A firm that rents spraying equipment to farms needs a battery-powered multirotor drone that sprays crops from a tank. Its customers work fields too wet, steep or small for a tractor. A different crew flies each unit every few days. It travels loose in a van, lands hard on stubble, is topped up from cans, and gets rinsed with a hose. Crop chemicals, fertiliser, rain and sun reach every outer surface.

One person must make it ready and pack it away without tools, with no loose structural parts to lose. A broken propeller blade must be changeable at the field's edge with a hand key.

The firm already owns chargers and battery packs, which the drone must take: 44.4 V, 16 Ah, 154 × 195 × 66 mm, 4 kg, with an AS150U anti-spark plug. Its operating permit ends at 25 kg take-off mass.

The maker moulds and assembles powered outdoor equipment. Its mould tools open in one straight line and take few side slides. Assembly is by hand.

| Need | Target or limit |
|---|---|
| Yearly volume | 3,000 |
| Payload | 10 litres, 10 kg |
| Take-off mass, tank full | 25 kg at most |
| Hover at 25 kg | 10 minutes, on 3.4 kW |
| Lift in gusts | 1.5 times the weight for 2 seconds |
| One motor dead, tank full | lands level; heading may be lost |
| Spray | at least 3 litres a minute, over a 3 m swath |
| Filler opening | at least 70 mm clear |
| Packed for the van | within 1050 × 950 × 650 mm |
| Hard landing, tank full | 3 g |
| Standing, tank full | stable on a 15° slope |
| Weather | rain and hose rinsing |

---

**1. What the air asks for.** 25 kg weighs 245 N. With four rotors, one dead motor ends the flight: its opposite must idle, and the remaining pair lies on one line and cannot hold the craft level. With six, the dead rotor's opposite idles and four carry 245 / 4 = 61 N each. Eight would add two arms with pods, more than 1 kg each, where mass is already tight. I choose six. Steering on top of 61 N asks for half as much again, 92 N; I size every arm for 110 N.

**2. Propeller size from the battery.** The pack holds 44.4 × 16 = 710 Wh; 80 % of that over 3.4 kW gives 10.0 minutes. A 584 mm propeller at 41 N ideally needs 326 W, or 1.96 kW for six, so motors and blades must together reach 58 %. At that efficiency, 500 mm propellers would draw about 4.0 kW and last 8.6 minutes. Rotors stand 702 mm from the centre and from each neighbour, leaving 118 mm between tips.

**3. Packing six arms.** Detachable arms would be loose parts with wet plugs. Arms folding down would swing the two side nozzles, 277 mm below the arm, into the skids: 244 mm from the centre their tips would pass 13 mm above the ground, where the skid tube fills 10 to 30 mm. So each arm folds flat by 112° and snaps into a clip on its neighbour's hinge. Blades fold along the arm into a foam holder.

**4. A fold that passes wires and carries lift.** The 5 mm pin lies 12 mm beside the arm's axis, leaving the middle of the bore free. Straight, the halves butt on square lands, and a sleeve with a 42 × 3 thread draws them together, so the pin does not carry flight loads. Peak moment at the pin's station is 110 × 0.366 = 40 N m. The sleeve alone would see 9 MPa there; the hinge's thread root, 39 outside and 30 inside, sees 43 N m / 3,785 mm³ = 11 MPa. The thread's notch, fatigue and the thinner spigot behind it are still to be worked out for PA6-GF30.

**5. Arms and their roots.** The inner tube is eight-sided 6063-T6, 36 across flats with a 1.5 mm wall, so it cannot turn in its seat. At the clamp's outer end it sees 60 N m / 1,640 mm³ = 37 MPa. The outer tube is bought carbon fibre, 30 × 27, at 31 MPa where it leaves the hinge.

Closed sockets would need six slides in the body's tool. Open cradles under screwed clamps come out of a straight pull, but slot the wall six times. A 2 mm aluminium ring on twelve posts bridges the slots.

At peak thrust the two outer fasteners of a root clamp see up to about 0.8 kN each, roughly the preload of a screw driven into nylon. There M4 bolts run right through the body's floor to locking nuts, on washers bedded in sealant. Tightened 1 N m beyond the nut's drag, each pulls about 1 / (0.2 × 0.004) = 1,250 N.

**6. Rotor drive.** Hover needs about 1.1 N m at 3,800 rpm; the direct-drive outrunner is rated at 1.4. Peak thrust needs about 3 N m at 6,200 rpm, all that it gives. A gearbox would add wear and a seal in each pod. The lower of two 698 bearings takes the 110 N of lift; its static rating is about 0.9 kN, of which a quarter may act along the axis. From there the lift passes through the spacer and the upper outer ring to the bore circlip.

At full speed each blade pulls an estimated 2 kN on a 10 mm trunnion milled from the 7075-T6 hub. Without help from the top plate, that is 2,000 × 4.25 / 95 = 89 MPa. The nylon blade's own root has no such sum yet, and needs one before release. Two M4 screws free both blades.

**7. Tank and pack under the body.** The nozzles already demand height below the arms, so tank and battery use it. The tank hangs from the four legs on M6 bolts. The battery lies on the tank, strapped to a plate, about 35 mm below the belly. Skid axes stand 488 mm apart and the skids are 510 long.

**8. Spray line.** Four flat-fan nozzles hang under the side and rear pods, behind the nose. At 3.5 bar each gives about 0.85 l/min, 3.4 in all. The bought diaphragm pump gives 5 l/min. A 12 mm hose feeds the pump, flowmeter and main tee; 8 mm hoses with slack at the folds feed those four pods.

**9. Current and water.** Hover draws 77 A through AWG6 leads good for about 90 A. A power board splits it to six arms, 12.6 A each in AWG12. Each arm's lead runs in a closed sleeve, with slack round the pin. Each pod holds its own driver, potted in a finned cover. Foam seals, bungs and grommets shut the body, but for a 4 mm weep hole in the hatch.

**How the pieces are made, at 3,000 a year**
- Body, clamps, hinges, lock sleeves, skid tees and blades: injection-moulded PA6-GF30, drafted for straight pulls with few slides; precise holes are drilled or reamed in jigs. The shop runs only this filled grade, so the blades are less stiff than carbon-filled ones.
- Pod halves: die-cast A380 for heat and thin fins; the base's bearing and stator seats are milled in one set-up.
- Tank: rotationally moulded HDPE, 3 mm wall, with rounded corners. Its necks are moulded separately and spin-welded, since that wall cannot hold a thread.
- Hatch, ring, deck, pump bracket and battery plate: laser-cut 5052, without dies.
- Bell and shaft turned, hub milled; legs, skids and inner tubes sawn; gaskets die cut.
- Bought: stators, magnets, bearings, carbon tubes, pump, nozzles, avionics, fittings and battery.

**Assembly**
1. Fit the power board, legs, tank clamps and skids; connect the main lead and shut the hatch.
2. Pin the hinges, fit sleeves and inner tubes, lay the arms in their cradles and clamp them.
3. Fit the tie ring, then the controller deck through its opening.
4. Bond outer tubes; build motors; solder and test drivers, pot them; draw the leads through and close the pods.
5. Add nozzles. Dress the tank with pump and plate, bring it in from the front, lift it 45 mm and bolt it.
6. Connect hoses; close nose and canopy; fit propellers and battery.

For service, the tank leaves the same way. An arm root needs canopy and tie ring off first: depot work, which I accept.

**Check against the brief**
- Volume, 3,000: not shown. It takes 18,000 pods and 36,000 blades a year; cycle times, assembly hours and tool life are to be worked out.
- Payload, 10 litres: likely missed, as the mass below allows only 8. The tank's volume is to be tested by filling.
- Take-off mass, 25 kg: likely missed. The budget is 15 kg plus 10 kg of liquid, but my sum of pieces and wires is nearer 17 kg. If the scales agree, the permit allows 8 litres. At least 2 kg must then come out of the airframe before release; if it can't, I ask the buyer whether a tank of 8 litres will do. The model below doesn't have this saving yet.
- Hover, 10 minutes on 3.4 kW: to be flown. At 25 kg it is met only if motors and blades reach 58 %, with nothing spare. At 27 kg it falls short.
- Gusts: thrust met, 660 N against 368. The current, about 77 × 1.5^1.5 = 141 A, is to be tested in lead and board.
- Dead motor: thrust met, 61 of 110 N; each motor then gives about 1.1 × 1.5 = 1.65 N m, above its rating of 1.4. Its heat, the control and about 94 A in the main lead, above its 90, are to be tested. If motor or lead can't outlast the landing, it must be replaced by a stronger one.
- Spray rate: 3.4 l/min at 3.5 bar, and 3 l/min still at 2.7; the losses in the line are to be tested. Swath: to be tested in the downwash.
- Filler: met, 77.8 mm at the narrowest.
- Packed size: met, within 945 × 848, and 549 high at the aerial.
- 3 g landing: flat on both skids, with the weight 20 mm forward, a front leg takes 32 % and sees 237 N × 126 mm / 375 mm³ = 80 MPa, which 6061-T6 bears. One leg alone would see about 250 MPa, close to its yield strength. Uneven landings and the nylon leg seats are to be tested; if a leg bends, its 1.5 mm wall must grow.
- Slope: met. Even a centre of gravity at canopy height, 506, would tip sideways only at 26°, and forward, 20 mm off centre, at 25°.
- Rain and rinsing: to be tested.
- Chemicals, fertiliser and sun: open. Nylon, canopy paint, hoses and anodising must each be checked against them.
- Loose in the van: open. A clip lets its arm go at about 47 N; the pull in a jolt is to be worked out.
- Battery fit, packing without tools, blade change with a key: met, by a 204 × 206 mm plate, hand-turned sleeves and two M4 screws. No structural part comes loose. The foam blade holders do come off, and can be lost; they need a cord, not yet drawn.

Other weak spots: the nylon under the root clamps' bolts creeps, and how much of their preload it leaves is to be tested. By estimate the body lets a rotor rise 6 mm. Only friction keeps the lock sleeves tight; they need a catch, which the model lacks. The arms have no fuses, and pulling the main plug is the only hard stop. Each arm needs a fuse on the power board that carries peak thrust yet protects its AWG12 lead. The radio needs a stop key, guarded against a slip in flight, that halts all rotors even if the flight controller hangs, so that nobody reaches under them for the plug. The fuse's rating and place on the board, and the stop's own way from the receiver to all six drivers, are still to be worked out. The model below has neither change yet; both must be drawn and tested before release.

design.py (build123d, millimetres) builds the pieces and their assembly, and ends with product, the parts list, where each made piece names the folder of its shop programs. Its other words: bodies: what moves as one, the first standing still; joins: how the copies of a body hold; joints: a tree, each at 0 in the pose drawn; stops: copies that meet at the end of a range; order: each copy with the way it comes from, and how far; show: about six seconds of the product at work; slings: cloth or cord fast to two bodies; limbs: a latch, tab or flap that bends as part of its piece; carries: the load of its use; yearly: how many are made in a year; spec: the ratings, loads, sizes and flows of such a product; drives: what moves each axis; tools: tool points with their payload; balances: it walks, flies, swims or balances; harnesses: wires and cables with their ends, holds and runs, cut to length; tolerances: datums, sizes and fits that matter, by piece. Part 1 of 4:

FILE: design.py
"""Ten-litre spraying hexacopter, arms folded for transport. Nose toward -y."""
import math
from functools import cache

from build123d import *


# ---- Layout
ARM_Z = 456
ARM_ANGLES = (0, 60, 120, 180, 240, 300)
ARMS = range(6)
SPRAY_ARMS = range(4)
ROTOR_R = 702
PIVOT_R, PIVOT_Y = 336, -12
FOLD, AJAR = 112, 50
DRAFT, BORE_DRAFT, LEAD_IN = 1, 0.55, 0.3
M3_CLEAR, M4_CLEAR = 3.4, 4.5
SMALL_PILOT, LARGE_PILOT = 2.3, 3.3  # for thread-forming screws 2.9 and 4.2
INSERT_D, INSERT_L = 4, 5

# ---- Body and canopy
WALL = 3
BODY_Z, RIM_Z, RIB_Z, HATCH_Z = 425, 483, 411, 404
FLOOR_Z = BODY_Z + WALL
BODY_DRAFT = 1.5
FACE_R = 163
FACE_HALVES = (31, 36, 35)  # half widths of the socket faces: nose side, flank side, side arms
WAIST = (138, 64)
SOCKET_R = 105  # where the inner tube ends
ROOT_BUNG_R = 118
SOCKET_SCREWS = [(r, y) for r in (113, 149) for y in (-26, 26)]
CRADLE_Z, SADDLE_Z, PEG_R, PEG_D = 447, (447.5, 453.5), 125, 4
HOOP_T, HOOP_PITCH, HOOP_Y = 3, 12, 31  # the root clamp's ribs, one on each side of a pair of screws
RIB_T, RIB_LANE = 1.8, 20
RIB_RINGS = (80, 104, 122, 140)
HATCH = ((0, -70), (52, -38), (52, 38), (0, 70), (-52, 38), (-52, -38))
HATCH_SCREWS = [(x, y) for x in (-48, 48) for y in (-35.6, 35.6)] + [(0, -65), (0, 65)]
HATCH_T = 1.5
WEEP_D, WEEP_Y = 4, 50  # drains the well round the main terminals
LEAD_LANE_Y, LEAD_LANE_W, LEAD_LANE_Z = -17, 22, 422
FLOOR_WINDOW = (84, 60)
GROMMETS = {"Pump": (82, 37), "Meter": (73, 53), "Aerial": (77.5, -45)}  # in the floor
CABLE_D, GROMMET_GRIP = {"Pump": 4.7, "Meter": 3.2, "Aerial": 1.8, "Satellite": 2.8}, 0.2
TIE_Z, TIE_T, TIE_BORE, TIE_POST = 480, 2, 256, (14, 8)  # each post: along its wall, and inside it
TIE_POST_R = 5  # the posts join the wall over their whole width
BRACE_T, BRACE_RUN = 3.4, 21  # ribs from each tie post to the cradle: thickness at the floor, length of the slope
CANOPY_R, CANOPY_WALL = 152, 2
SEAL_T, SEAL_GAP = 3, 2  # closed-cell foam
SCREW_RIB = (5.9, 5)  # behind the end walls
LEAD_BUNG_X, LEAD_BUNG_BORE, LEAD_PITCH = -51, 7, 10.5
CANOPY_Z = RIM_Z + SEAL_GAP
CANOPY_SHOULDER, CANOPY_TOP = 500, 506
NOSE_HALF, NOSE_DEPTH, NOSE_WALL = 53, 9, 2
NOSE_Z = (410, 447, 482)  # chin, crease, brow
NOSE_SCREWS = [(x, 470) for x in (-29, 29)]
WINDOW_Z, WINDOW_H, WINDOW_W = 470, 17, (17, 23)

# ---- Avionics
BOARD_Z, BOARD_T = 433, 2
BOARD_OUTLINE = (124, 136, 22)  # width, length, corner
POSTS = [(x, y) for x in (-22, 22) for y in (-54, 54)]
TERMINALS = ((20, -19), (20, 13))  # plus, minus
TERMINAL_D, TERMINAL_H, TERMINAL_HOLE = 11, 9, 6.4  # posts under the board hold the lugs clear of its copper
LUG_Z = BOARD_Z - TERMINAL_H
SENSE_SOCKET = (52, -20)
ARM_SOCKETS = ((52, 0), (43, 42), (-43, 42), (-52, 0), (-43, -42), (43, -42))
OUTLETS = ((54, 22), (-54, 22))  # pump, power module
STANDOFF = 25
DECK_Z, DECK_T, DECK_SIZE = BOARD_Z + BOARD_T + STANDOFF, 2.5, (56, 236)
DECK_TIE, DECK_CORNER = (21, 68), 24  # the corners clear the root clamps' ribs
PAD_T = 1
MODULE_Z = DECK_Z + DECK_T
CONTROLLER, POWER_MODULE, RECEIVER = (46, 73, 18), (44, 36, 15), (40, 28, 12)
POWER_MODULE_Y, RECEIVER_Y = 96, -94
SOCKET_Z = MODULE_Z + PAD_T + 8
AFT, FORE, RIGHT, LEFT, Z, BELOW = [0, 1, 0], [0, -1, 0], [1, 0, 0], [-1, 0, 0], [0, 0, 1], [0, 0, -1]
SOCKET_SIZES = {"Dupont 3": (8, 3, 6.2), **{f"JST GH {pins}": (1.25 * pins + 1.7, 4.6, 3.2) for pins in (2, 3, 4, 5)}}
# Each socket of a unit: its plug, the way its face looks, and its place along that face
CONTROLLER_PORTS = {**{f"arm {k + 1}": ("Dupont 3", RIGHT if ARM_SOCKETS[k][0] > 0 else LEFT, y) for k, y in enumerate((12, 24, 24, -12, -24, -24))},
                    "supply": ("JST GH 5", AFT, -15), "pump": ("JST GH 2", AFT, 5), "flowmeter": ("JST GH 3", AFT, 14),
                    "receiver": ("JST GH 4", FORE, 8), "lamp": ("JST GH 3", FORE, -15), "satellite": ("JST GH 4", LEFT, 10),
                    "current": ("JST GH 2", RIGHT, -8)}
POWER_MODULE_PORT, RECEIVER_PORT = ("JST GH 5", FORE, -15), ("JST GH 4", AFT, 8)
MAST_Z, MAST_OUT, MAST_L = 462, 16, 66

# ---- Arms
OCT, OCT_CUT, OCT_WALL = 36, 9, 1.5
COLLAR_X = -30.5  # hinge sizes run from the pivot, along the arm
INNER_L = PIVOT_R + COLLAR_X - SOCKET_R
SPIGOT_X, THREAD_X = -85, (-24, -11)
SPIGOT_SCREWS, SPIGOT_FLAT_Y = (-74, -44), 10
THREAD_D, THREAD_PITCH, THREAD_DEPTH = 42, 3, 1.5
LUG_R, LUG_HALF, FORK_R, FORK_X, FORK_PLAY = 6.5, 7, 5.7, 11, 0.15
PIN_D, PIN_L, PIN_PLAY = 5, 24, 0.2  # the pin floats in the fork once the halves butt
BARREL_R, STUB_BORE, NECK_R, NECK_X = 19, 30, 17.2, 110
SCARF = ((0, 3), (18, 14))  # the halves butt on square lands before and beyond this oblique cut
SHOULDER_X = 32  # the sleeve is a union nut: its lip pulls on this shoulder with 280 N at 3 N m
STOP_RIVET_X, RIVET_D = 105, 3.2
TUBE_D, TUBE_WALL, TUBE_X, TUBE_L = 30, 1.5, 22, 310  # cut from 30 x 330 stock
SLEEVE_X, SLEEVE_L = THREAD_X[0] + 2, 59.5  # locked, with 2 of thread left for scatter and wear
SLEEVE_TRAVEL = 64
SLEEVE_BACK = (44, 44, 44, 44, SLEEVE_TRAVEL, 44)
CLIP_PAD_Y, CLIP_SCREW_X, CLIP_SCREW_Z = 23.5, -27.5, 13
CLIP_STATION, CLIP_W, CLIP_T, CLIP_MOUTH, JAW_LIFT = 596, 14, 3.5, 27.5, 4
HOLDER_X, HOLDER_T, HOLDER_TRAVEL = 456, 20, 75

# ---- Pod; sizes run from the rotor axis at the tube's height
DRUM_R, POD_TOP, POD_WALL, POD_GAP = 38, 18, 2.5, 0.4
POD_TAIL, POD_NOSE, LAMP_HALF = -92, 45, 20
COVER_FLOOR, FIN_Z, FIN_PITCH, FIN_T = -15, -20, 5, 2.4
CLAMP_SCREWS = [(x, y) for x in (-86, -76) for y in (-20.5, 20.5)]
EAR_H, EAR_Y = 6, 25
KEY_W, KEY_L = 4, 5  # a key in each half sets the rotor upright on the tube
DRUM_SCREWS = [(x, y) for x in (-22.5, 22.5) for y in (-24, 24)]
DRUM_SCREW_Z, GASKET_T = -5, 1
ROD_X = -8
ROD_SCREWS = [(ROD_X, y) for y in (-16, 16)]
DRIVER_Z, DRIVER_T, DRIVER_R, DRIVER_ENDS, TONGUE_HALF = -10, 1.6, 31.5, (-30, 40.5), 14.5
DRIVER_SCREWS = ROD_SCREWS + [(33, 0)]  # round the thermal pad
THERMAL_PAD, THERMAL_PAD_X, POTTING_Z = (22, 38, 3), 8, -3  # the pad is squeezed to 2.5
CANS, LOW_PARTS = ((10, -18.8, 11.6), (8, -9, 24.1)), 4  # diameter and place of each pair of capacitors; height of the other parts
LAMP_Z, LAMP_SIZE = -7.5, (26, 8)
BUNG_X, BUNG_T, BUNG_BORE, BUNG_RISE, BUNG_SQUEEZE, BUNG_SLIT = -62, 8, 9.4, 5, 0.8, 1
PHASE_HOLE = (0, -25)
PHASE_PADS, SUPPLY_PADS, THROTTLE_PADS = [(x, -8) for x in (-0.5, 7, 14.5)], [(-15, y) for y in (3, -3)], [(-25, y) for y in (1.5, -1.5)]
BEARING = (8, 19, 6)  # 698
BEARING_Z = (14, 32)
POST_D, POST_TOP = 26, 40.5
STATOR_D, STATOR_H, STATOR_Z = 62, 15, 23
BELL_D, RING_BORE, RING_Z, BELL_TOP = 69, 66, (20.5, 42), 47
SHAFT_HEAD = (11, 1.5)
HUB_T, HUB_END_R, HUB_CIRCLE, BLADE_PIVOT, ROOT_R = 7, 10, 20, 24, 12.5
WAVE_GAP, ROOT_T, WASHER_T, HUB_PLATE_T = 1, 6.5, 1, 2
TRUNNION_D, TRUNNION_BORE, TRUNNION_FILLET, TRUNNION_H = 10, 4.2, 1, WAVE_GAP + ROOT_T + WASHER_T  # each bears 2 kN at full speed
BLADE_Z = BELL_TOP + HUB_T + WAVE_GAP + ROOT_T / 2
PROP_D, PARK, BLADE_SWING = 584, 92, 210
# radius, leading edge, trailing edge, pitch angle, thickness
BLADE_ROWS = ((30, 8, -8, 0, 5.6), (42, 9, -10, 5, 5.2), (58, 12, -18, 17, 4.7), (76, 16, -28, 22, 4.3), (98, 17, -29.5, 20, 4), (130, 16.5, -28, 15.5, 3.7),
              (170, 15, -25, 12, 3.2), (210, 13, -21, 9.5, 2.7), (245, 11, -17.5, 8.5, 2.3), (273, 8.5, -14.5, 7.5, 1.9), (PROP_D / 2, 3, -11, 7, 1.4))
BLADE_EDGE = 0.9

# ---- Landing gear; leg sizes run up from the skid's axis
SKID_X, SKID_Z, SKID_L = 244, 20, 510
GEAR_D, GEAR_WALL = 20, 1.5
LEG_Y, SPLAY, LEG_ENDS = 69, 18, (13, 440)
LEG_SOCKET, LEG_SCREW, LEG_BOSS_R, LEG_PLAY = 409, 419, 12.8, 0.2
TEE_R, TEE_HALF, TEE_H, TEE_EAR = 13.2, 16, 42, (16.5, 35)
FOAM_D, FOAM_BORE, FOAM_L, END_PLUG_H = 40, 19.5, 160, 3
SLIT = 1.6
EAR_HALF, CLAMP_BORE = 7, 20.1
PLUG_BAR, LINK_HALF, LINK_WALL, STRETCH = 300, 4, 3, 0.8
PLUG_SIZE, PLUG_TIE_Y = (25, 12), 10  # housing of an AS150U

# ---- Tank
TANK_WALL, TANK_ROUND = 3, 12
TANK_TOP, TANK_BOTTOM = 292, 109
PUMP_FACE, PUMP_TILT = (0, -186, 195), 30
ARCH_R, ARCH_Z, ARCH_FLARE = 63, -32, 38  # the pump's recess
FILLER_Y, SNOUT_R, SNOUT_TOP, SNOUT_LIP, SNOUT_ARC = -226, 64, 276, 253, 48
# centres of the rounded corners of the right half
KEEL, FLANK, SHOULDER = (42, -131, 121), (157, -84), (132, 247)
TANK_CORNERS = ((157, 92, 207), (157, 92, 215), (132, 100, 247), (70, 126, 207), (66, 122, 264), (53, -226, 264), (34, -62, 121), (52, 60, 148))
PLATFORM = (140, -138, 113)  # half width, front, back
FILLER_D, FILLER_TOP, FILLER_PITCH, NECK_PLAY = 100, 302, 4, 0.9
FILLER_BORE, FILLER_HOLE = 89, 84  # 3 of wall under the thread's root
CAP_Z, CAP_WALL, CAP_D, CAP_SEAL, CAP_GASKET_T = 285, 3, 112, 1.6, 2
VENT_H, TETHER_W, TETHER_T, TETHER_OUT, TETHER_BEND = 17, 14, 2, 62, 16
OUTLET_Y, OUTLET_D, OUTLET_Z, OUTLET_PITCH = -88, 34, 93, 3
OUTLET_BORE, OUTLET_HOLE, OUTLET_FLANGE = 23, 28, 44  # 3.6 of wall under the thread's root
ELBOW_Z, ELBOW_DROP, ELBOW_REACH = 80, 18, 30
TANK_BOLT_X, LEDGE_Z, BOLT_SEAT_Z = 147, 228, 210
CLAMP_L, CLAMP_TAB = 36, 19
BUSH_D, BUSH_WALL, BUSH_NIP = 8, 0.8, 0.3
TANK_NUT_D, TANK_NUT_L, TANK_NUT_HEAD = 6, 9, 2.5
BRACKET_SCREWS = [(x, z) for x in (-33, 33) for z in (-37, -79)]  # down the pump face
SPARE_NUTS = [(x, 1) for x in (-26, 26)]
PUMP_FEET = [(x, z) for x in (-15, 15) for z in (-36, -78)]
PLATE_T = 2
PUMP_Y, PUMP_D, PUMP_Z, PUMP_PORT_Z = -46, 50, (-14, -78, -122), -97
PLATE_SCREWS = [(x, y) for x in (-92, 92) for y in (-85, 85)]
PLATE_Z = TANK_TOP + TANK_NUT_HEAD
BATTERY = (154, 195, 66)  # two 6-cell blocks in one wrap
BATTERY_PAD, BATTERY_PAD_X = (10, 180, 2), 68
BATTERY_Z = PLATE_Z + PLATE_T + BATTERY_PAD[2]
STRAP_Y, STRAP_W, STRAP_T = 45, 25, 1.5

# ---- Spray line
ROD_D, ROD_WALL, ROD_Z = 14, 1.5, (-46, -206)
ROD_PITCH, ROD_THREAD = 1, 22  # M14 x 1 for the nozzle
MOUNT_Z, MOUNT_FLANGE, MOUNT_D, MOUNT_PORT_Z, MOUNT_PORT = -64, 5, 20, -35, 15
NOZZLE_Z = (-186, -231, -251, -277)  # top, valve, cap, tip
NOZZLE_TURN = (0, 0, 0, 100)
FERRULE_Z, FERRULE_L, FERRULE_WALL = (-52, -190), 3, 1
FITTING_D, FITTING_REACH, FITTING_DEPTH = 14, 21, 15
UNION_X, UNION_DROP, HOSE_TIE_R = 548, 28, (240, 258)
SIDE_TEE = (172, 42, 354)
MAIN_TEE, FLOWMETER = (84, 90, 121), (84, 0, 121)
AERIAL_R = 204


# ---------------------------------------------------------------- Modelling aids
UP = (Align.CENTER, Align.CENTER, Align.MIN)
DOWN = (Align.CENTER, Align.CENTER, Align.MAX)
ALONG_X = Plane.YZ.location  # lays z along +x, x along +y
TO_FRONT = Plane.XZ.location  # lays z along -y, y along +z


def sin(degrees):
    return math.sin(math.radians(degrees))


def cos(degrees):
    return math.cos(math.radians(degrees))


def tan(degrees):
    return math.tan(math.radians(degrees))


def swung(x, y, degrees):
    return (x * cos(degrees) - y * sin(degrees), x * sin(degrees) + y * cos(degrees))


def facing(origin, z, x=None):
    return Plane(origin, x_dir=x, z_dir=z).location


def rectangle(x0, x1, y0, y1):
    return [(x0, y0), (x1, y0), (x1, y1), (x0, y1)]


def octagon(width, height, cut):
    x, y = width / 2, height / 2
    return [(x, cut - y), (x, y - cut), (x - cut, y), (cut - x, y), (-x, y - cut), (-x, cut - y), (cut - x, -y), (x - cut, -y)]


def inset(points, by):
    """An anticlockwise outline with each side moved inward."""
    moved = []
    for k, point in enumerate(points):
        a, b = (Vector(point) - Vector(points[k - 1])).normalized(), (Vector(points[(k + 1) % len(points)]) - Vector(point)).normalized()
        step = by / (1 + a.dot(b))
        moved.append((point[0] - (a.Y + b.Y) * step, point[1] + (a.X + b.X) * step))
    return moved


def drafted(points, z0, z1, draft=DRAFT, r=0):
    """A prism with this anticlockwise outline at z0, which narrows toward z1; r rounds its corners."""
    lean = abs(z1 - z0) * tan(draft)
    foot, head = [(x, y, z0) for x, y in points], [(x, y, z1) for x, y in inset(points, lean)]
    flanks = [(foot[k - 1], foot[k], head[k], head[k - 1]) for k in range(len(points))]
    prism = Solid(Shell([Face(Wire.make_polygon(corners)) for corners in (foot, head, *flanks)]))
    return prism.fillet(r - lean, [e for e in prism.edges() if abs((e @ 0).Z - (e @ 1).Z) > 0.01]) if r else prism


def parted(points, half, draft=DRAFT, r=0):
    """A prism that is drafted both ways from z = 0."""
    return drafted(points, 0, half, draft, r) + drafted(points, 0, -half, draft, r)


def turned(*profile):
    """The (radius, z) outline revolved about z."""
    with BuildPart() as solid:
        with BuildSketch(Plane.XZ):
            Polygon(*profile, align=None)
        revolve(axis=Axis.Z)
    return solid.part


def boss(d, z0, z1, draft=DRAFT):
    """A round boss or core pin, d across at z0, which narrows toward z1."""
    return turned((0, z0), (d / 2, z0), (d / 2 - abs(z1 - z0) * tan(draft), z1), (0, z1))


def spindle(d, half, draft=DRAFT):
    """A boss drafted both ways from z = 0; a negative draft gives a waisted hole."""
    return boss(d, 0, half, draft) + boss(d, 0, -half, draft)


def rod(d, z0, z1):
    return boss(d, z0, z1, 0)


def ring(outer, bore, z0, z1):
    return turned(*rectangle(bore / 2, outer / 2, z0, z1))


def eased(solid, end, r):
    """With the edge of its lowest (0) or highest (-1) face rounded."""
    return solid.fillet(r, solid.faces().sort_by(Axis.Z)[end].edges())


def drills(holes):
    """Each hole is its seat (z out of the face), its diameter and its depth."""
    return [seat * rod(d, 0.5, -depth) for seat, d, depth in holes]


def drill_points(holes):
    """The cones in which blind holes end."""
    return [seat * turned((0, -depth), (d / 2, -depth), (0, -depth - d / 2 / tan(59))) for seat, d, depth in holes]


def drilled(blank, holes):
    with BuildPart() as piece:
        add(blank)
        add(drills(holes), mode=Mode.SUBTRACT)
    return piece.part


# ---------------------------------------------------------------- Frames of reference
def arm_frame(k):
    return Pos(0, 0, ARM_Z) * Rot(0, 0, ARM_ANGLES[k % 6])


def hinge_frame(k):
    return arm_frame(k) * Pos(PIVOT_R, 0, 0)


def folded_frame(k, station=PIVOT_R):
    """On the folded outer arm, at the place that lies so far from the centre when it is open."""
    return hinge_frame(k) * Pos(0, PIVOT_Y, 0) * Rot(0, 0, -FOLD) * Pos(station - PIVOT_R, -PIVOT_Y, 0)


def pod_frame(k):
    return folded_frame(k, ROTOR_R)


def spot(frame, *point):
    return [round(v, 3) for v in (frame * Pos(*point)).position]


def way(frame, *direction):
    return [round(v, 6) for v in ((frame * Pos(*direction)).position - frame.position).normalized()]


# Right front, right rear, left rear, left front; x outward, z up the leg
CORNERS = [Rot(0, 0, side) * Pos(0, y, 0) for side in (0, 180) for y in (-LEG_Y, LEG_Y)]
LEG = Pos(SKID_X, 0, SKID_Z) * Rot(0, -SPLAY, 0)
LEGS = [corner * LEG for corner in CORNERS]
LEG_SCREW_SEATS = [leg * Pos(0, 0, LEG_SCREW) * Rot(90 if k % 2 == 0 else -90, 0, 0) for k, leg in enumerate(LEGS)]
PUMP = Pos(PUMP_FACE) * Rot(PUMP_TILT, 0, 0)  # y into the tank, z up its face
TANK_NUT_SEATS = [PUMP * Pos(x, 0, z) * TO_FRONT for x, z in BRACKET_SCREWS + SPARE_NUTS] + [Pos(x, y, TANK_TOP) for x, y in PLATE_SCREWS]
QUARTER = [(FACE_R, FACE_HALVES[2]), WAIST, swung(FACE_R, -FACE_HALVES[1], 60), swung(FACE_R, FACE_HALVES[0], 60)]
HALF = QUARTER + [(-x, y) for x, y in QUARTER[::-1]]
BODY_OUTLINE = HALF + [(-x, -y) for x, y in HALF]
END_Y = QUARTER[-1][1]
NOSE = Pos(0, -END_Y, RIM_Z) * Rot(BODY_DRAFT, 0, 0) * TO_FRONT * Pos(0, -RIM_Z, 0)  # on the front wall: y is height, z outward
TAIL = Rot(0, 0, 180) * NOSE
MAST_SCREWS = [(x, MAST_Z) for x in (-15, 15)]
MAST_LEAD = (0, 440)
OCTAGON = octagon(OCT, OCT, OCT_CUT)


def beside_socket(corner, side):
    """Inside the wall that runs on (1) or back (-1) from this corner of a socket face, with x away from that wall."""
    here = Vector(BODY_OUTLINE[corner])
    along = (Vector(BODY_OUTLINE[corner + side]) - here).normalized()
    inward = Vector(0, 0, side).cross(along)
    return facing(here + along * TIE_POST[0] + inward * TIE_POST[1], Z, inward)


TIE_POSTS = [Rot(0, 0, angle) * beside_socket(*wall) for angle in (0, 180) for wall in ((0, 1), (2, -1), (3, 1), (4, -1), (5, 1), (7, -1))]


# ---------------------------------------------------------------- Body
@cache
def cradle():  # open upward and shut by a clamp
    half, lean = OCT / 2, (RIM_Z + 1 - CRADLE_Z) * tan(BORE_DRAFT)
    side = [(half - OCT_CUT, ARM_Z - half), (half + 0.05, CRADLE_Z + 0.05), (half + 0.05 + lean, RIM_Z + 1)]
    trough = ALONG_X * drafted(side + [(-y, z) for y, z in side[::-1]], 0, FACE_R + 9, 0)
    side = [(half - OCT_CUT - 1, ARM_Z - half + OCT_WALL), (half - 1, CRADLE_Z + OCT_WALL)]
    bung_way = ALONG_X * drafted(side + [(-y, z) for y, z in side[::-1]], SOCKET_R - 6, SOCKET_R + 1, 0)
    return (trough & drafted(rectangle(SOCKET_R - 2.5, FACE_R + 4, -40, 40), RIM_Z + 1, BODY_Z, 3)) + bung_way


LEG_MOUTH_X, LEG_TOP_X = (spot(LEG, 0, 0, station)[0] for station in (LEG_SOCKET, LEG_ENDS[1]))


@cache
def leg_pins():
    """The leg seat as moulded, from above and from below; it is then drilled round."""
    bore, shut = LEG * rod(GEAR_D - 0.4, LEG_SOCKET, LEG_ENDS[1]), Plane(((LEG_MOUTH_X + LEG_TOP_X) / 2, 0, BODY_Z - 1), z_dir=(cos(3), 0, -sin(3)))
    window = Solid.extrude(bore.faces().filter_by(GeomType.PLANE).sort_by(Axis.Z)[-1], (0, 0, 12))
    upper = (bore + window) & drafted(rectangle(0, 200, -8, 8), ARM_Z, HATCH_Z, BORE_DRAFT)
    lower = bore & drafted(rectangle(0, 200, -7.9, 7.9), HATCH_Z, ARM_Z, BORE_DRAFT)
    eye = Solid.extrude(LEG * Pos(0, 0, LEG_ENDS[1]) * Face(Wire.make_circle(7)), (0, 0, 12))
    return upper.split(shut, Keep.BOTTOM) + eye, lower.split(shut, Keep.TOP)


@cache
def belly_pockets():
    """The cells between the ribs under the floor; those under a socket rise round it."""
    half = RIB_T / 2
    stations = (40, *RIB_RINGS, FACE_R - WALL - 0.5)
    hatch_frame = drafted(inset(HATCH, -0.4), BODY_Z, HATCH_Z)
    socket = Pos(0, 0, ARM_Z) * ALONG_X * drafted(inset(OCTAGON, -WALL - 0.4), 0, FACE_R, 0)
    lane = drafted(rectangle(-RIB_RINGS[1] + 5, -40, LEAD_LANE_Y - LEAD_LANE_W / 2, LEAD_LANE_Y + LEAD_LANE_W / 2), HATCH_Z - 1, LEAD_LANE_Z, 3)  # way out for the main lead
    pockets = [lane, drafted(inset(HATCH, 2), HATCH_Z, BODY_Z) - [Pos(p) * drafted(octagon(7, 7, 2), BODY_Z, HATCH_Z) for p in HATCH_SCREWS]]
    for r0, r1 in zip(stations, stations[1:]):
        under = r0 >= RIB_RINGS[1]
        width = RIB_LANE // 2 if r0 == RIB_RINGS[-1] else RIB_LANE  # a comb of ribs under each socket's mouth
        lanes = [drafted(inset(rectangle(r0, r1, y, y + width), half), RIB_Z, ARM_Z - 13 if under else BODY_Z) for y in range(-RIB_LANE, RIB_LANE, width)]
        cells = [Rot(0, 0, angle) * cell for cell in (c - socket if under else c for c in lanes) for angle in ARM_ANGLES]
        (x0, y0), (x1, y1) = swung(r0, RIB_LANE, 60), swung(r1, RIB_LANE, 60)
        bay = drafted(inset([(-x0, y0), (x0, y0), (x1, y1), (-x1, y1)], half), RIB_Z, BODY_Z)
        spines = [drafted(rectangle(x - half - 0.2, x + half + 0.2, 0, END_Y), BODY_Z, RIB_Z) for x in (-6, 6)]
        cells += [Rot(0, 0, angle) * cell for cell in (bay - spines if r0 > stations[0] else bay).solids() for angle in (0, 180)]
        cells += [Rot(0, 0, angle) * bay for angle in (60, 120, 240, 300) if r1 <= RIB_RINGS[2]]
        pockets += [cell - hatch_frame for cell in cells] if r0 == stations[0] else cells
    return pockets


def post_braces(post):
    """A gusset to the cradle's inner screw boss and a web to its outer one lead the arm's moment up this post into the tie ring."""
    foot = post.position
    bosses = [Vector(swung(*screw, angle)) - foot for angle in ARM_ANGLES for screw in SOCKET_SCREWS]
    outer, inner = sorted(bosses, key=lambda to: to.length)[:2]
    web, gusset = (drafted(rectangle(0, to.length - LARGE_PILOT, -BRACE_T / 2, BRACE_T / 2), BODY_Z, top, BORE_DRAFT)
                   for to, top in ((outer, CRADLE_Z), (inner, TIE_Z)))
    side = [(0, BODY_Z), (inner.length, BODY_Z), (inner.length, CRADLE_Z), (6 + BRACE_RUN, CRADLE_Z), (6, TIE_Z - 1), (0, TIE_Z - 1)]
    return [facing(foot, Z, outer) * web, facing(foot, Z, inner) * (gusset & TO_FRONT * drafted(side, -BRACE_T, BRACE_T, 0))]


@cache
def body_room():
    """The space inside the body, between its walls, sockets and bosses."""
    half = OCT / 2 + WALL + 1
    with BuildPart() as socket:
        add(drafted(rectangle(SOCKET_R - WALL - 1, FACE_R + 5, -half, half), BODY_Z, CRADLE_Z))
        with Locations(*SOCKET_SCREWS):
            add(drafted(octagon(9.8, 9.8, 2.8), BODY_Z, CRADLE_Z))
            add(rod(LARGE_PILOT, CRADLE_Z, FLOOR_Z + 3), mode=Mode.SUBTRACT)
    leg_boss = (drafted(rectangle(LEG_TOP_X - LEG_BOSS_R, LEG_TOP_X + 25, -LEG_BOSS_R, LEG_BOSS_R), BODY_Z, ARM_Z, r=12)
                & LEG * drafted(rectangle(-30, LEG_BOSS_R - 0.3, -13.5, 13.5), LEG_SOCKET, LEG_ENDS[1] + WALL, 0, r=13))
    with BuildPart() as room:
        add(drafted(inset(BODY_OUTLINE, WALL - 5 * tan(BODY_DRAFT)), RIM_Z + 5, FLOOR_Z, BODY_DRAFT))
        with PolarLocations(0, 6):
            add(socket.part, mode=Mode.SUBTRACT)
        with Locations(*CORNERS):
            add(leg_boss, mode=Mode.SUBTRACT)
        for side, screws in ((-1, NOSE_SCREWS), (1, MAST_SCREWS)):
            for x, z in screws:
                rib = rectangle(x - SCREW_RIB[0] / 2, x + SCREW_RIB[0] / 2, *sorted((side * END_Y, side * (END_Y - WALL - SCREW_RIB[1] - 0.8))))
                add(drafted(rib, z + 4, BODY_Z, -BORE_DRAFT), mode=Mode.SUBTRACT)
        add([brace for post in TIE_POSTS for brace in post_braces(post)], mode=Mode.SUBTRACT)
        with Locations(*TIE_POSTS):
            add(drafted(rectangle(-2 * TIE_POST_R, TIE_POST_R, -TIE_POST_R, TIE_POST_R), BODY_Z, TIE_Z, BORE_DRAFT, r=4.8), mode=Mode.SUBTRACT)
            add(rod(LARGE_PILOT, TIE_Z + 1, TIE_Z - 12.5))
        with Locations(*POSTS):
            add(drafted(octagon(8.5, 8.5, 2.5), BODY_Z, BOARD_Z), mode=Mode.SUBTRACT)
            add(rod(INSERT_D, BOARD_Z + 1, BOARD_Z - 6))
    return room.part


def body_moulding(cuts=()):
    leg_boss = (drafted(rectangle(LEG_MOUTH_X - 25, LEG_MOUTH_X + LEG_BOSS_R - 0.4, -LEG_BOSS_R, LEG_BOSS_R), BODY_Z, HATCH_Z - 5, r=12)
                & LEG * drafted(rectangle(0.3 - LEG_BOSS_R, 30, -13.5, 13.5), LEG_SOCKET, LEG_ENDS[1], 0, r=13))
    (x0, y0), (x1, y1) = swung(RIB_RINGS[2], RIB_LANE, 60), swung(FACE_R + 20, RIB_LANE, 60)
    leg_bay = drafted(inset([(-x0, y0), (x0, y0), (x1, y1), (-x1, y1)], RIB_T / 2), RIB_Z, BODY_Z)
    bores = [Rot(0, 0, angle) * cradle() for angle in ARM_ANGLES] + [corner * pin for corner in CORNERS for pin in leg_pins()]
    pilots = [Pos(p) * rod(SMALL_PILOT, HATCH_Z, BODY_Z) for p in HATCH_SCREWS]
    openings = [drafted(octagon(*FLOOR_WINDOW, 5), BODY_Z, FLOOR_Z, 3), *[Pos(p) * rod(12, BODY_Z, FLOOR_Z) for p in GROMMETS.values()]]
    post_cores = [post * boss(6.4, RIB_Z, TIE_Z - 15.5, BORE_DRAFT) for post in TIE_POSTS]
    with BuildPart() as body:
        add(drafted(BODY_OUTLINE, RIM_Z, BODY_Z, BODY_DRAFT))
        add(drafted(inset(BODY_OUTLINE, 3), BODY_Z, RIB_Z, 50) - [Rot(0, 0, angle) * leg_bay for angle in (60, 120, 240, 300)])
        add(drafted(inset(HATCH, -0.4), BODY_Z, HATCH_Z))
        with Locations(*CORNERS):
            add(leg_boss)
        add([body_room(), *belly_pockets(), *bores, *pilots, *openings, *post_cores, *cuts], mode=Mode.SUBTRACT)
    return body.part


ROOT_BOLTS = [Rot(0, 0, angle) * Pos(*p) for angle in ARM_ANGLES for p in SOCKET_SCREWS[2:]]  # the outer pair of each clamp, right through the floor
BODY_HOLES = ([(leg * Pos(0, 0, LEG_SOCKET) * Rot(180, 0, 0), GEAR_D + LEG_PLAY, LEG_ENDS[1] + LEG_PLAY - LEG_SOCKET) for leg in LEGS]
              + [(seat * Pos(0, 0, LEG_BOSS_R), M3_CLEAR, 2 * LEG_BOSS_R + 1) for seat in LEG_SCREW_SEATS]
              + [(NOSE * Pos(0, WINDOW_Z), 12, 8), (TAIL * Pos(*MAST_LEAD), 12, 8)]
              + [(bolt * Pos(0, 0, CRADLE_Z), M4_CLEAR, CRADLE_Z - BODY_Z + 1) for bolt in ROOT_BOLTS])
BODY_PILOTS = [(wall * Pos(*p), SMALL_PILOT, 7) for wall, screws in ((NOSE, NOSE_SCREWS), (TAIL, MAST_SCREWS)) for p in screws]


def make_body():
    return body_moulding(drills(BODY_HOLES + BODY_PILOTS) + drill_points(BODY_HOLES[:len(LEGS)] + BODY_PILOTS))


def saddle_room():
    half = OCT / 2
    side = [(half + 0.3, CRADLE_Z - 1), (half + 0.05, ARM_Z + OCT_CUT - 0.05), (half - OCT_CUT, ARM_Z + half)]
    trough = ALONG_X * drafted(side + [(-y, z) for y, z in side[::-1]], SOCKET_R - 30, FACE_R + 30, 0)
    return trough - Pos(PEG_R, 0) * boss(PEG_D - 0.1, ARM_Z + half, ARM_Z + half - 2, 3)


def make_root_clamp():
    half, top, (sole, flange) = OCT / 2 + 2.8, ARM_Z + OCT / 2 + WALL, SADDLE_Z
    side = [(half + 0.4, sole), (half, ARM_Z + 10.3), (10.3, top)]
    hoop = [(HOOP_Y + 1, sole), (HOOP_Y + 1, flange), (HOOP_Y - 3, ARM_Z + 12), (OCT / 2 - 1, TIE_Z - 1)]
    ear = (HOOP_PITCH + HOOP_T) / 2
    with BuildPart() as clamp:
        add(ALONG_X * drafted(side + [(-y, z) for y, z in side[::-1]], SOCKET_R, FACE_R, 0))
        add(drafted(rectangle(SOCKET_R + 1, FACE_R - 6, -40, 40), sole, RIM_Z), mode=Mode.INTERSECT)
        for r, _ in SOCKET_SCREWS[::2]:  # a flange for each pair of screws, between two ribs that run right over the tube
            add(drafted(rectangle(r - ear, r + ear, -HOOP_Y, HOOP_Y), sole, flange, BORE_DRAFT))
            with Locations((r - HOOP_PITCH / 2, 0), (r + HOOP_PITCH / 2, 0)):
                add(drafted(rectangle(-HOOP_T / 2, HOOP_T / 2, -HOOP_Y, HOOP_Y), sole, TIE_Z, BORE_DRAFT)
                    & ALONG_X * drafted(hoop + [(-y, z) for y, z in hoop[::-1]], -HOOP_T, HOOP_T, 0))
        add(drafted(rectangle(FACE_R - 9, FACE_R - 2, WALL - OCT / 2, OCT / 2 - WALL), ARM_Z + OCT_CUT, top)
            & ALONG_X * drafted(side + [(-y, z) for y, z in side[::-1]], 0, FACE_R, 0))
        add(drafted(rectangle(FACE_R - WALL - 0.6, FACE_R - 0.1, -OCT / 2 - 0.1, OCT / 2 + 0.1), ARM_Z + OCT_CUT + 0.7, RIM_Z, BORE_DRAFT))  # closes the wall above the tube; its ends are bedded in sealant
        with Locations((PEG_R, 0)):
            add(rod(PEG_D + 1, ARM_Z, top))
        with Locations((CANOPY_R, 0)):
            add(boss(8.5, top, CANOPY_Z))
            add(rod(INSERT_D, CANOPY_Z, top), mode=Mode.SUBTRACT)
        add(saddle_room(), mode=Mode.SUBTRACT)
        with Locations(*SOCKET_SCREWS):
            add(rod(M4_CLEAR, flange, sole), mode=Mode.SUBTRACT)
    return clamp.part


def make_tie_ring():  # bridges the six slots in the wall, against the arms' bending
    with BuildPart() as tie:
        with BuildSketch() as outline:
            Polygon(*inset(BODY_OUTLINE, WALL + 0.8), align=None)
            fillet(outline.vertices(), 4)
            Circle(TIE_BORE / 2, mode=Mode.SUBTRACT)
            with Locations(*TIE_POSTS):
                Circle(2.2, mode=Mode.SUBTRACT)
            with PolarLocations(CANOPY_R, 6):
                Circle(4.9, mode=Mode.SUBTRACT)
        extrude(amount=TIE_T)
    return tie.part


def canopy_form(wall):
    """The canopy's outside, or with a wall its inside: steep flanks and a low faceted crown."""
    flank, crown = 3, 70
    shoulder = CANOPY_SHOULDER - 0.74 * wall
    rim = inset(BODY_OUTLINE, wall / cos(flank) - 0.3)
    with BuildPart() as form:
        add(drafted(rim, CANOPY_Z, shoulder, flank))
        add(drafted(inset(rim, (shoulder - CANOPY_Z) * tan(flank)), shoulder, CANOPY_TOP - wall, crown))
        with PolarLocations(0, 6):  # screw bays, open outward so that rain runs off
            add(drafted(inset(rectangle(CANOPY_R - 7, FACE_R + 10, -8, 8), -wall), CANOPY_TOP, CANOPY_Z + CANOPY_WALL - wall, 10, r=6 + wall),
                mode=Mode.SUBTRACT)
    return form.part


def make_canopy():
    with BuildPart() as canopy:
        add(canopy_form(0))
        add(canopy_form(CANOPY_WALL), mode=Mode.SUBTRACT)
        with PolarLocations(CANOPY_R, 6):
            add(rod(M3_CLEAR + 0.6, CANOPY_Z, CANOPY_TOP), mode=Mode.SUBTRACT)
    return canopy.part


def make_canopy_seal():
    with BuildPart() as seal:
        with BuildSketch():
            Polygon(*BODY_OUTLINE, align=None)
            Polygon(*inset(BODY_OUTLINE, WALL), align=None, mode=Mode.SUBTRACT)
        extrude(amount=SEAL_T)
    return seal.part


def window_outline(grow=0):
    low, high = WINDOW_W[0] / 2, WINDOW_W[1] / 2
    return inset([(-low, -WINDOW_H / 2), (low, -WINDOW_H / 2), (high, WINDOW_H / 2), (-high, WINDOW_H / 2)], -grow)


def nose_form(wall):
    chin, crease, brow = NOSE_Z
    with BuildPart() as form:
        add(drafted(inset([(-NOSE_HALF + 5, chin), (NOSE_HALF - 5, chin), (NOSE_HALF, crease), (NOSE_HALF, brow), (-NOSE_HALF, brow), (-NOSE_HALF, crease)],
                          wall), 0, NOSE_DEPTH - wall, 2))
        split(bisect_by=Plane((0, crease, NOSE_DEPTH - wall), z_dir=(0, -sin(8), cos(8))), keep=Keep.BOTTOM)
    return form.part


def nose_room():
    return nose_form(NOSE_WALL) - [Pos(p) * boss(10.5, NOSE_DEPTH - 1, 0) for p in NOSE_SCREWS]


def make_nose_cover():
    with BuildPart() as cover:
        add(nose_form(0))
        with Locations(Pos(0, NOSE_Z[1], NOSE_DEPTH) * Rot(8, 0, 0)):
            with GridLocations(10, 0, 9, 1):
                add(drafted(rectangle(-1.3, 1.3, -32, -3), -0.5, 2, 12))
        add(nose_room(), mode=Mode.SUBTRACT)
        with Locations(*NOSE_SCREWS):
            add(boss(6.6, NOSE_DEPTH, 3), mode=Mode.SUBTRACT)
            Hole(M3_CLEAR / 2)
        with Locations((0, WINDOW_Z)):
            add(drafted(window_outline(0.1), NOSE_DEPTH, NOSE_DEPTH - NOSE_WALL, 0, r=2), mode=Mode.SUBTRACT)
    return cover.part


def window_room():
    return drafted(window_outline(-1.3), -1.2, NOSE_WALL - 0.8, 2, r=0.8)


def make_nose_window():
    with BuildPart() as pane:
        add(drafted(window_outline(), 0, NOSE_WALL + 0.5, 2, r=2))
        add(drafted(rectangle(-15, 15, -11, WINDOW_H / 2 + 0.5), 0, -1.2, 2, r=1))
        add(window_room(), mode=Mode.SUBTRACT)
    return pane.part


def make_belly_hatch(thick=HATCH_T):
    with BuildPart() as hatch:
        with BuildSketch() as outline:
            Polygon(*HATCH, align=None)
            fillet(outline.vertices(), 4)
            with Locations(*HATCH_SCREWS):
                Circle(M3_CLEAR / 2, mode=Mode.SUBTRACT)
            with Locations((0, WEEP_Y)):
                Circle(WEEP_D / 2, mode=Mode.SUBTRACT)
        extrude(amount=thick)
    return hatch.part


def make_hatch_seal():
    return make_belly_hatch(SEAL_T)


LEAD_Z = (HATCH_Z + LEAD_LANE_Z) / 2


def make_lead_bung():  # bedded in sealant; a tight hole for each wire of the main lead
    with BuildPart() as bung:
        with BuildSketch():
            RectangleRounded(LEAD_LANE_W + 1, LEAD_LANE_Z - HATCH_Z + 1.4, 1)
            with GridLocations(LEAD_PITCH, 0, 2, 1):
                Circle(LEAD_BUNG_BORE / 2, mode=Mode.SUBTRACT)
        extrude(amount=BUNG_T)
    return bung.part


def make_controller_deck():
    with BuildPart() as deck:
        with BuildSketch():
            RectangleRounded(*DECK_SIZE, DECK_CORNER)
            with Locations(*POSTS):
                Circle(M3_CLEAR / 2, mode=Mode.SUBTRACT)
            with GridLocations(2 * DECK_TIE[0], 2 * DECK_TIE[1], 2, 2):
                with GridLocations(6, 0, 2, 1):
                    SlotOverall(6, 3, rotation=90, mode=Mode.SUBTRACT)  # for cable ties
        extrude(amount=DECK_T)
    return deck.part


def make_power_board():
    with BuildPart() as board:
        with BuildSketch():
            Polygon(*octagon(*BOARD_OUTLINE), align=None)
            with Locations(*POSTS):
                Circle(1.6, mode=Mode.SUBTRACT)
            with Locations(*TERMINALS):
                Circle(TERMINAL_HOLE / 2, mode=Mode.SUBTRACT)
        extrude(amount=BOARD_T)
    return board.part


# ---------------------------------------------------------------- Landing gear
LEG_HOLES = [(facing((0, -GEAR_D / 2, LEG_SCREW), (0, -1, 0)), SMALL_PILOT, GEAR_D + 2)]
SKID_HOLES = [(facing((GEAR_D / 2, 0, z), (1, 0, 0)), SMALL_PILOT, GEAR_D + 2) for z in (-LEG_Y, LEG_Y)]


def make_leg():
    return drilled(ring(GEAR_D, GEAR_D - 2 * GEAR_WALL, LEG_ENDS[0], LEG_ENDS[1] - END_PLUG_H), LEG_HOLES)


def make_skid():
    return drilled(ring(GEAR_D, GEAR_D - 2 * GEAR_WALL, -SKID_L / 2, SKID_L / 2), SKID_HOLES)


def make_skid_sleeve():
    with BuildPart() as sleeve:
        Cylinder(FOAM_D / 2, FOAM_L, align=UP)
        Hole(FOAM_BORE / 2)
    return sleeve.part


def ear_hole():
    """Along z through a slit pair of ears: clearance under the head, pilot beyond the slit."""
    return boss(M3_CLEAR, EAR_HALF, 0, BORE_DRAFT) + boss(SMALL_PILOT + 0.1, -EAR_HALF, 0, BORE_DRAFT)


def skid_bore():
    return TO_FRONT * spindle(GEAR_D + 0.05, TEE_HALF, -BORE_DRAFT)


def slit(x0, x1, z0, z1):
    return drafted(rectangle(x0, x1, -SLIT / 2 - 0.2, SLIT / 2 + 0.2), z0, z1, BORE_DRAFT)


def tee_leg_core():
    """The leg's seat as moulded, with its lead-in and slit; it is then drilled to size."""
    seat = boss(GEAR_D - 0.6, LEG_ENDS[0], TEE_H + 1, -BORE_DRAFT) + boss(GEAR_D - 1, TEE_H - 1.5, TEE_H + 1, -45)
    return seat + (boss(GEAR_D - 2, LEG_ENDS[0], 3) - skid_bore()) + slit(-25, 25, TEE_H + 1, 24)


def tee_moulding():
    ear_x, ear_z = TEE_EAR
    with BuildPart() as tee:
        add(TO_FRONT * spindle(2 * TEE_R + 0.4, TEE_HALF))
        add(turned((0, 0), (TEE_R - 0.3, 0), (TEE_R - 0.3, TEE_H - 0.3), (0, TEE_H)))
        add(TO_FRONT * parted(rectangle(-ear_x - 4, ear_x + 4, ear_z - 4.2, ear_z + 4.2), EAR_HALF, r=4))
        add(skid_bore(), mode=Mode.SUBTRACT)
        add(tee_leg_core(), mode=Mode.SUBTRACT)
        with Locations(*[Pos(x, 0, ear_z) * TO_FRONT for x in (-ear_x, ear_x)]):
            add(ear_hole(), mode=Mode.SUBTRACT)
    return tee.part


SKID_SCREW = facing((TEE_R + 0.2, 0, 0), (1, 0, 0))
TEE_HOLES = [(Pos(0, 0, TEE_H), CLAMP_BORE, TEE_H - LEG_ENDS[0]), (SKID_SCREW, M3_CLEAR, 2 * TEE_R + 2)]


def make_skid_tee():
    return drilled(tee_moulding(), TEE_HOLES) - drill_points(TEE_HOLES[:1])


# The tank clamp stands upright on the tank's ledge, its origin on the bolt
CLAMP_STATION = (LEDGE_Z + 14 - SKID_Z) / cos(SPLAY)
CLAMP_RING = Pos(-TANK_BOLT_X, 0, -LEDGE_Z) * LEG * Pos(0, 0, CLAMP_STATION + 6)
CLAMP_EARS = [CLAMP_RING * Pos(TEE_EAR[0], 0, z) * TO_FRONT for z in (-11, 11)]
CLAMP_NUT_Z = 5
BUSH_L = LEDGE_Z - BOLT_SEAT_Z + CLAMP_NUT_Z - BUSH_NIP
CLAMP_HOLES = [(Rot(180, 0, 0), BUSH_D + 0.2, CLAMP_NUT_Z + 3), (CLAMP_RING * Pos(0, 0, CLAMP_L / 2), CLAMP_BORE, CLAMP_L + 2)]


def clamp_leg_core(side):
    end = side * (CLAMP_L / 2 + 1)
    lead_in = boss(GEAR_D - 1, end - 2.2 * side, end, -45)
    return boss(GEAR_D - 0.8, 0, end, -BORE_DRAFT) + lead_in + slit(0, 25, end, 0)


def nut_trap():
    return TO_FRONT * drafted(rectangle(-5.3, 5.3, CLAMP_NUT_Z - 0.1, CLAMP_TAB - 2), 8, -6, BORE_DRAFT)


def clamp_moulding():
    reach = CLAMP_RING.position.X
    half = CLAMP_L / 2
    with BuildPart() as clamp:
        add(TO_FRONT * parted([(-9, 0), (reach + 2, 0), (reach - 4, CLAMP_TAB + 4), (-9, CLAMP_TAB)], 8, r=2))
        add(nut_trap(), mode=Mode.SUBTRACT)
        add([TO_FRONT * drafted([(7.8, 2.5), (14.5, 2.5), (9.8, CLAMP_TAB - 1), (7.8, CLAMP_TAB - 1)], side * 14, side * 1.5, BORE_DRAFT) for side in (1, -1)],
            mode=Mode.SUBTRACT)
        with Locations(CLAMP_RING):
            add(turned((0, -half - 0.3), (TEE_R - 0.3, -half), (TEE_R - 0.3, half), (0, half + 0.3)))
        with Locations(*CLAMP_EARS):
            add(parted(rectangle(-12, 4.2, -4.2, 4.2), EAR_HALF, r=4))
            add(ear_hole(), mode=Mode.SUBTRACT)
        add([CLAMP_RING * clamp_leg_core(side) for side in (1, -1)], mode=Mode.SUBTRACT)
    return clamp.part


def make_tank_clamp():
    return drilled(clamp_moulding(), CLAMP_HOLES)


def make_tank_bush():  # takes the bolt's preload from washer to nut, so that the tank is only nipped
    with BuildPart() as bush:
        Cylinder(BUSH_D / 2, BUSH_L, align=UP)
        Hole(BUSH_D / 2 - BUSH_WALL)
    return bush.part


BRACKET_RINGS = [Rot(0, 0, angle) * Pos(LEG_Y, 0) for angle in (-90, 90)]
BRACKET_EARS = [place * Pos(TEE_EAR[0], 0) * Rot(turn, 0, 0) * Pos(0, 0, EAR_HALF) for place, turn in zip(BRACKET_RINGS, (-90, 90))]
PLUG_BRACKET_HOLES = [(seat, d, depth) for seat in BRACKET_EARS for d, depth in ((SMALL_PILOT, 2 * EAR_HALF + 2), (M3_CLEAR, EAR_HALF))]


def plug_bracket_moulding():
    """A bar between two slit clamps, with two saddles for the main plug."""
    with BuildPart() as bracket:
        add(parted(rectangle(-2.3, 2.3, -LEG_Y, LEG_Y), LINK_HALF))
        with Locations((0, PLUG_TIE_Y - 4.5), (0, PLUG_TIE_Y + 4.5)):
            add(parted(rectangle(-PLUG_SIZE[0] / 2, PLUG_SIZE[0] / 2, -1.5, 1.5), LINK_HALF))
        with Locations(*BRACKET_RINGS):
            add(spindle(GEAR_D + 2 * LINK_WALL, LINK_HALF))
            add(parted(rectangle(8, TEE_EAR[0] + 4.2, -EAR_HALF, EAR_HALF), LINK_HALF))
            add(spindle(CLAMP_BORE, LINK_HALF, -BORE_DRAFT), mode=Mode.SUBTRACT)
            add(parted(rectangle(0, 25, -SLIT / 2, SLIT / 2), LINK_HALF, -DRAFT), mode=Mode.SUBTRACT)
    return bracket.part


def make_plug_bracket():
    return drilled(plug_bracket_moulding(), PLUG_BRACKET_HOLES)


def hose_link(tube, fitting_bore, reach, flare=BORE_DRAFT):
    """Two elastic rings on a bar: one is stretched over a tube, the other over a hose fitting."""
    with BuildPart() as link:
        add(spindle(tube + 2 * LINK_WALL - STRETCH, LINK_HALF))
        add(parted(rectangle(0, reach, -2.3, 2.3), LINK_HALF))
        with Locations((reach, 0)):
            add(spindle(FITTING_D + 2 * LINK_WALL, LINK_HALF))
            add(spindle(fitting_bore, LINK_HALF, -flare), mode=Mode.SUBTRACT)
        add(spindle(tube - STRETCH, LINK_HALF, -BORE_DRAFT), mode=Mode.SUBTRACT)
    return link.part


def make_arm_hose_clip():
    return hose_link(TUBE_D, FITTING_D - STRETCH, UNION_DROP)


TEE_ON_LEG = (LEGS[1].inverse() * Pos(SIDE_TEE) * Pos(0, 0, -13)).position


def make_leg_hose_clip():
    return hose_link(GEAR_D, FITTING_D - STRETCH / 2, math.hypot(TEE_ON_LEG.X, TEE_ON_LEG.Y), flare=SPLAY)


# ---------------------------------------------------------------- Arm and folding joint
def cross_holes(stations, half, d, depth):
    """A hole from each side of the arm at each station."""
    return [(facing((x, side * half, 0), (0, side, 0)), d, depth) for x in stations for side in (-1, 1)]


INNER_TUBE_HOLES = (cross_holes([PIVOT_R + x - SOCKET_R for x in SPIGOT_SCREWS], OCT / 2, M3_CLEAR, 4)
                    + [(Pos(PEG_R - SOCKET_R, 0, OCT / 2), PEG_D, 4)])

def make_inner_tube():
    with BuildPart() as tube:
        with BuildSketch(Plane.YZ):
            Polygon(*OCTAGON, align=None)
            Polygon(*inset(OCTAGON, OCT_WALL), align=None, mode=Mode.SUBTRACT)
        extrude(amount=INNER_L)
    return drilled(tube.part, INNER_TUBE_HOLES)


def make_root_bung():  # seals on the lead's sleeve and keeps the fold's pull off the plugs; its slit shuts in the tube
    with BuildPart() as bung:
        with BuildSketch() as outline:
            Polygon(*inset(OCTAGON, OCT_WALL - BUNG_SQUEEZE), align=None)
            fillet(outline.vertices(), 1)
            Circle(BUNG_BORE / 2, mode=Mode.SUBTRACT)
            Rectangle(BUNG_SLIT, OCT, align=(Align.CENTER, Align.MIN), mode=Mode.SUBTRACT)
        extrude(amount=BUNG_T)
    return bung.part


def collar_bore():
    return drafted(inset(OCTAGON, 0.15), 0, 10, 0)


def make_socket_collar():
    with BuildPart() as collar:
        add(turned((0, 0), (26, 0), (26, 3), (23.5, 5), (23, 9), (21.5, 10), (0, 10)))
        add(collar_bore(), mode=Mode.SUBTRACT)
    return collar.part


STUB_ROOT = COLLAR_X + WALL


def cable_bore():
    """Through the spigot of the inner hinge half; two flats bury the screws' tips."""
    flat = [(SPIGOT_X - 2, SPIGOT_FLAT_Y + 2.2), (SPIGOT_X + 7, SPIGOT_FLAT_Y), (STUB_ROOT + 1, SPIGOT_FLAT_Y - 0.5)]
    with BuildPart() as bore:
        add(ALONG_X * boss(27.2, SPIGOT_X - 1, STUB_ROOT, 0.6))
        with BuildSketch():
            Polygon(*[(x, -y) for x, y in flat], *flat[::-1], align=None)
        extrude(amount=OCT, both=True, mode=Mode.INTERSECT)
    return bore.part


def ridged(points):
    """An eight-sided outline whose top and bottom flats fall away from the parting plane."""
    fall = [(x, y - math.copysign(abs(x) * tan(DRAFT), y)) for x, y in points]
    return [*points[:2], fall[2], (0, points[2][1]), fall[3], *points[4:6], fall[6], (0, points[6][1]), fall[7]]


def inboard(gap=0):
    """All that lies on the body's side of the joint faces; the gap keeps the oblique faces apart."""
    (x0, y0), (x1, y1) = SCARF
    return drafted([(THREAD_X[1], -25), (x0, -25), (x0, y0 + gap), (x1, y1 + gap), (x1, 25), (THREAD_X[1], 25)], -25, 25, 0)


def stub_core():
    """The bore under the thread, with a ramp to the flat on which the folded lead bears."""
    r, end = STUB_BORE / 2, SCARF[1][0] + 1
    ramp = turned((0, STUB_ROOT - 6), (SPIGOT_FLAT_Y - 1, STUB_ROOT - 6), (r - 2.2, STUB_ROOT), (0, STUB_ROOT)) & drafted(rectangle(0, r, -r, r), SPIGOT_X, 0, 0)
    return ALONG_X * (turned((0, STUB_ROOT), (r - 1, STUB_ROOT), (r, STUB_ROOT + 1.2), (r + 0.45, end), (0, end)) + ramp)


def hinge_stub():
    """The plain tube beyond the thread, cut away where the fork swings."""
    with BuildPart() as stub:
        add(ALONG_X * rod(2 * BARREL_R, THREAD_X[1], SHOULDER_X) & inboard(0.15))
        with BuildSketch():
            with Locations(Pos(0, PIVOT_Y) * Rot(0, 0, -FOLD) * Pos(BARREL_R / 2, 0)):
                SlotCenterToCenter(BARREL_R, 2 * FORK_R + 0.8)
        extrude(amount=BARREL_R, both=True, mode=Mode.SUBTRACT)
    return stub.part


def hinge_lug():
    with BuildPart() as lug:
        add(Pos(0, PIVOT_Y) * rod(2 * LUG_R, -LUG_HALF, LUG_HALF))
        add(ALONG_X * drafted(rectangle(PIVOT_Y - LUG_R, PIVOT_Y + LUG_R, -LUG_HALF, LUG_HALF), 0, STUB_ROOT, -BORE_DRAFT))
        add(ALONG_X * rod(2 * BARREL_R - 0.4, STUB_ROOT, FORK_X), mode=Mode.INTERSECT)
    return lug.part


def thread_groove():
    """One turn of the sleeve's thread, about z."""
    crest, root = THREAD_D / 2 + 0.2, THREAD_D / 2 - THREAD_DEPTH
    with BuildPart() as groove:
        with BuildLine():
            Helix(THREAD_PITCH, THREAD_PITCH, root)
        with BuildSketch(Plane.XZ):
            Polygon((root, -0.35), (crest, -1.05), (crest, 1.05), (root, 0.35), align=None)
        sweep(is_frenet=True)
    return groove.part


def pivot_core():
    return Pos(0, PIVOT_Y) * boss(PIN_D - 0.3, LUG_HALF + 1, -LUG_HALF - 0.1)


def lug_pocket():
    """Cores the rib behind the lug, and the collar where the rib meets it."""
    rib, collar = (drafted(rectangle(start, end, -half, half), THREAD_D / 2 + 1, floor)
                   for start, end, half, floor in ((THREAD_X[0], 0.5 - LUG_R, 4, 8.5), (COLLAR_X - 7, THREAD_X[0] + 2, 3.8, SPIGOT_FLAT_Y + WALL + 1)))
    return TO_FRONT * (rib + collar)


def spigot_pockets():
    """Pockets that thin the spigot's flats, and leave a cored boss for each screw."""
    floor = SPIGOT_FLAT_Y + WALL
    post = boss(7, floor, OCT / 2, 3)
    pilots = [Pos(x, 0) * boss(SMALL_PILOT - 0.1, OCT / 2, SPIGOT_FLAT_Y + 1) for x in SPIGOT_SCREWS]
    pocket = drafted(rectangle(SPIGOT_X - 3, COLLAR_X, -13, 13), OCT / 2 + 1, floor, 3) - [Pos(x, 0) * post for x in SPIGOT_SCREWS] + pilots
    return [Rot(turn, 0, 0) * pocket for turn in (90, -90)]


@cache
def hinge_inner_moulding():
    (start, end), crest, run_out = THREAD_X, THREAD_D / 2, THREAD_DEPTH + 0.2
    with BuildPart() as threaded:
        add(turned((0, start - 3), (crest - run_out, start - 3), (crest - run_out, start - 0.5), (crest, start + 0.5), (crest, end - run_out),
                   (crest - run_out, end), (0, end)))
        for turn in range(-1, 4):
            add(Pos(0, 0, start + 1.2 + turn * THREAD_PITCH) * Rot(0, 0, 180) * thread_groove(), mode=Mode.SUBTRACT)
    with BuildPart() as half:
        add(ALONG_X * drafted(ridged(octagon(43, 43, 11)), COLLAR_X, start, 0) & TO_FRONT * parted(rectangle(SPIGOT_X, start - 1.8, -30, 30), 30, BORE_DRAFT))
        add(Rot(-90, 0, 0) * drafted(rectangle(COLLAR_X - 1, start + 1, -17.6, 17.6), 6, CLIP_PAD_Y))  # pad for the arm clip
        add(TO_FRONT * parted(rectangle(COLLAR_X, start - 0.6, -30, 30), 30, BORE_DRAFT), mode=Mode.INTERSECT)
        add(ALONG_X * drafted(ridged(inset(OCTAGON, OCT_WALL + 0.05)), SPIGOT_X, COLLAR_X + 1, 0))
        add([ALONG_X * threaded.part, hinge_stub()])
        add(stub_core(), mode=Mode.SUBTRACT)
        add(hinge_lug())
        add([cable_bore(), lug_pocket(), pivot_core(), *spigot_pockets()], mode=Mode.SUBTRACT)
    return half.part


HINGE_INNER_HOLES = (cross_holes(SPIGOT_SCREWS, OCT / 2 - OCT_WALL, SMALL_PILOT, 9)
                     + [(facing((CLIP_SCREW_X, CLIP_PAD_Y, z), (0, 1, 0)), SMALL_PILOT, 10) for z in (-CLIP_SCREW_Z, CLIP_SCREW_Z)])
HINGE_INNER_PIVOT = (Pos(0, PIVOT_Y, LUG_HALF), PIN_D, 2 * LUG_HALF + 3)


def make_hinge_inner():
    return drilled(hinge_inner_moulding(), [*HINGE_INNER_HOLES, HINGE_INNER_PIVOT]) - drill_points(HINGE_INNER_HOLES[-2:])


def barrel_core():
    """The moulded bore of the outer hinge half, which is drilled for the tube."""
    return ALONG_X * boss(TUBE_D - 0.2, NECK_X + 1, 0, BORE_DRAFT)


def pin_flats():
    notch = drafted(rectangle(-FORK_R - 0.6, FORK_R - 1.5, PIN_L / 2 - 0.1, 25), BARREL_R + 1, -PIVOT_Y - PIN_D / 2 - 0.6)
    return [TO_FRONT * side for side in (notch, notch.mirror(Plane.XZ))]


@cache
def hinge_outer_moulding():
    outside = ALONG_X * turned((0, -LUG_R), (BARREL_R, -LUG_R), (BARREL_R, SHOULDER_X), (NECK_R, SHOULDER_X), (NECK_R, NECK_X - 0.6),
                               (NECK_R - 0.6, NECK_X), (0, NECK_X))
    with BuildPart() as half:
        add(outside)
        add([barrel_core(), inboard()], mode=Mode.SUBTRACT)
        add(outside & Pos(0, PIVOT_Y) * rod(2 * FORK_R, -BARREL_R, BARREL_R))
        add(TO_FRONT * drafted(rectangle(-10, FORK_X, -LUG_HALF - FORK_PLAY, LUG_HALF + FORK_PLAY), 25, 0, 0), mode=Mode.SUBTRACT)  # fork
        add(pin_flats(), mode=Mode.SUBTRACT)
    return half.part


HINGE_OUTER_BORES = [(Pos(NECK_X, 0, 0) * ALONG_X, TUBE_D + 0.1, NECK_X - TUBE_X)]
HINGE_OUTER_HOLES = cross_holes([STOP_RIVET_X], NECK_R, RIVET_D + 0.1, 5)
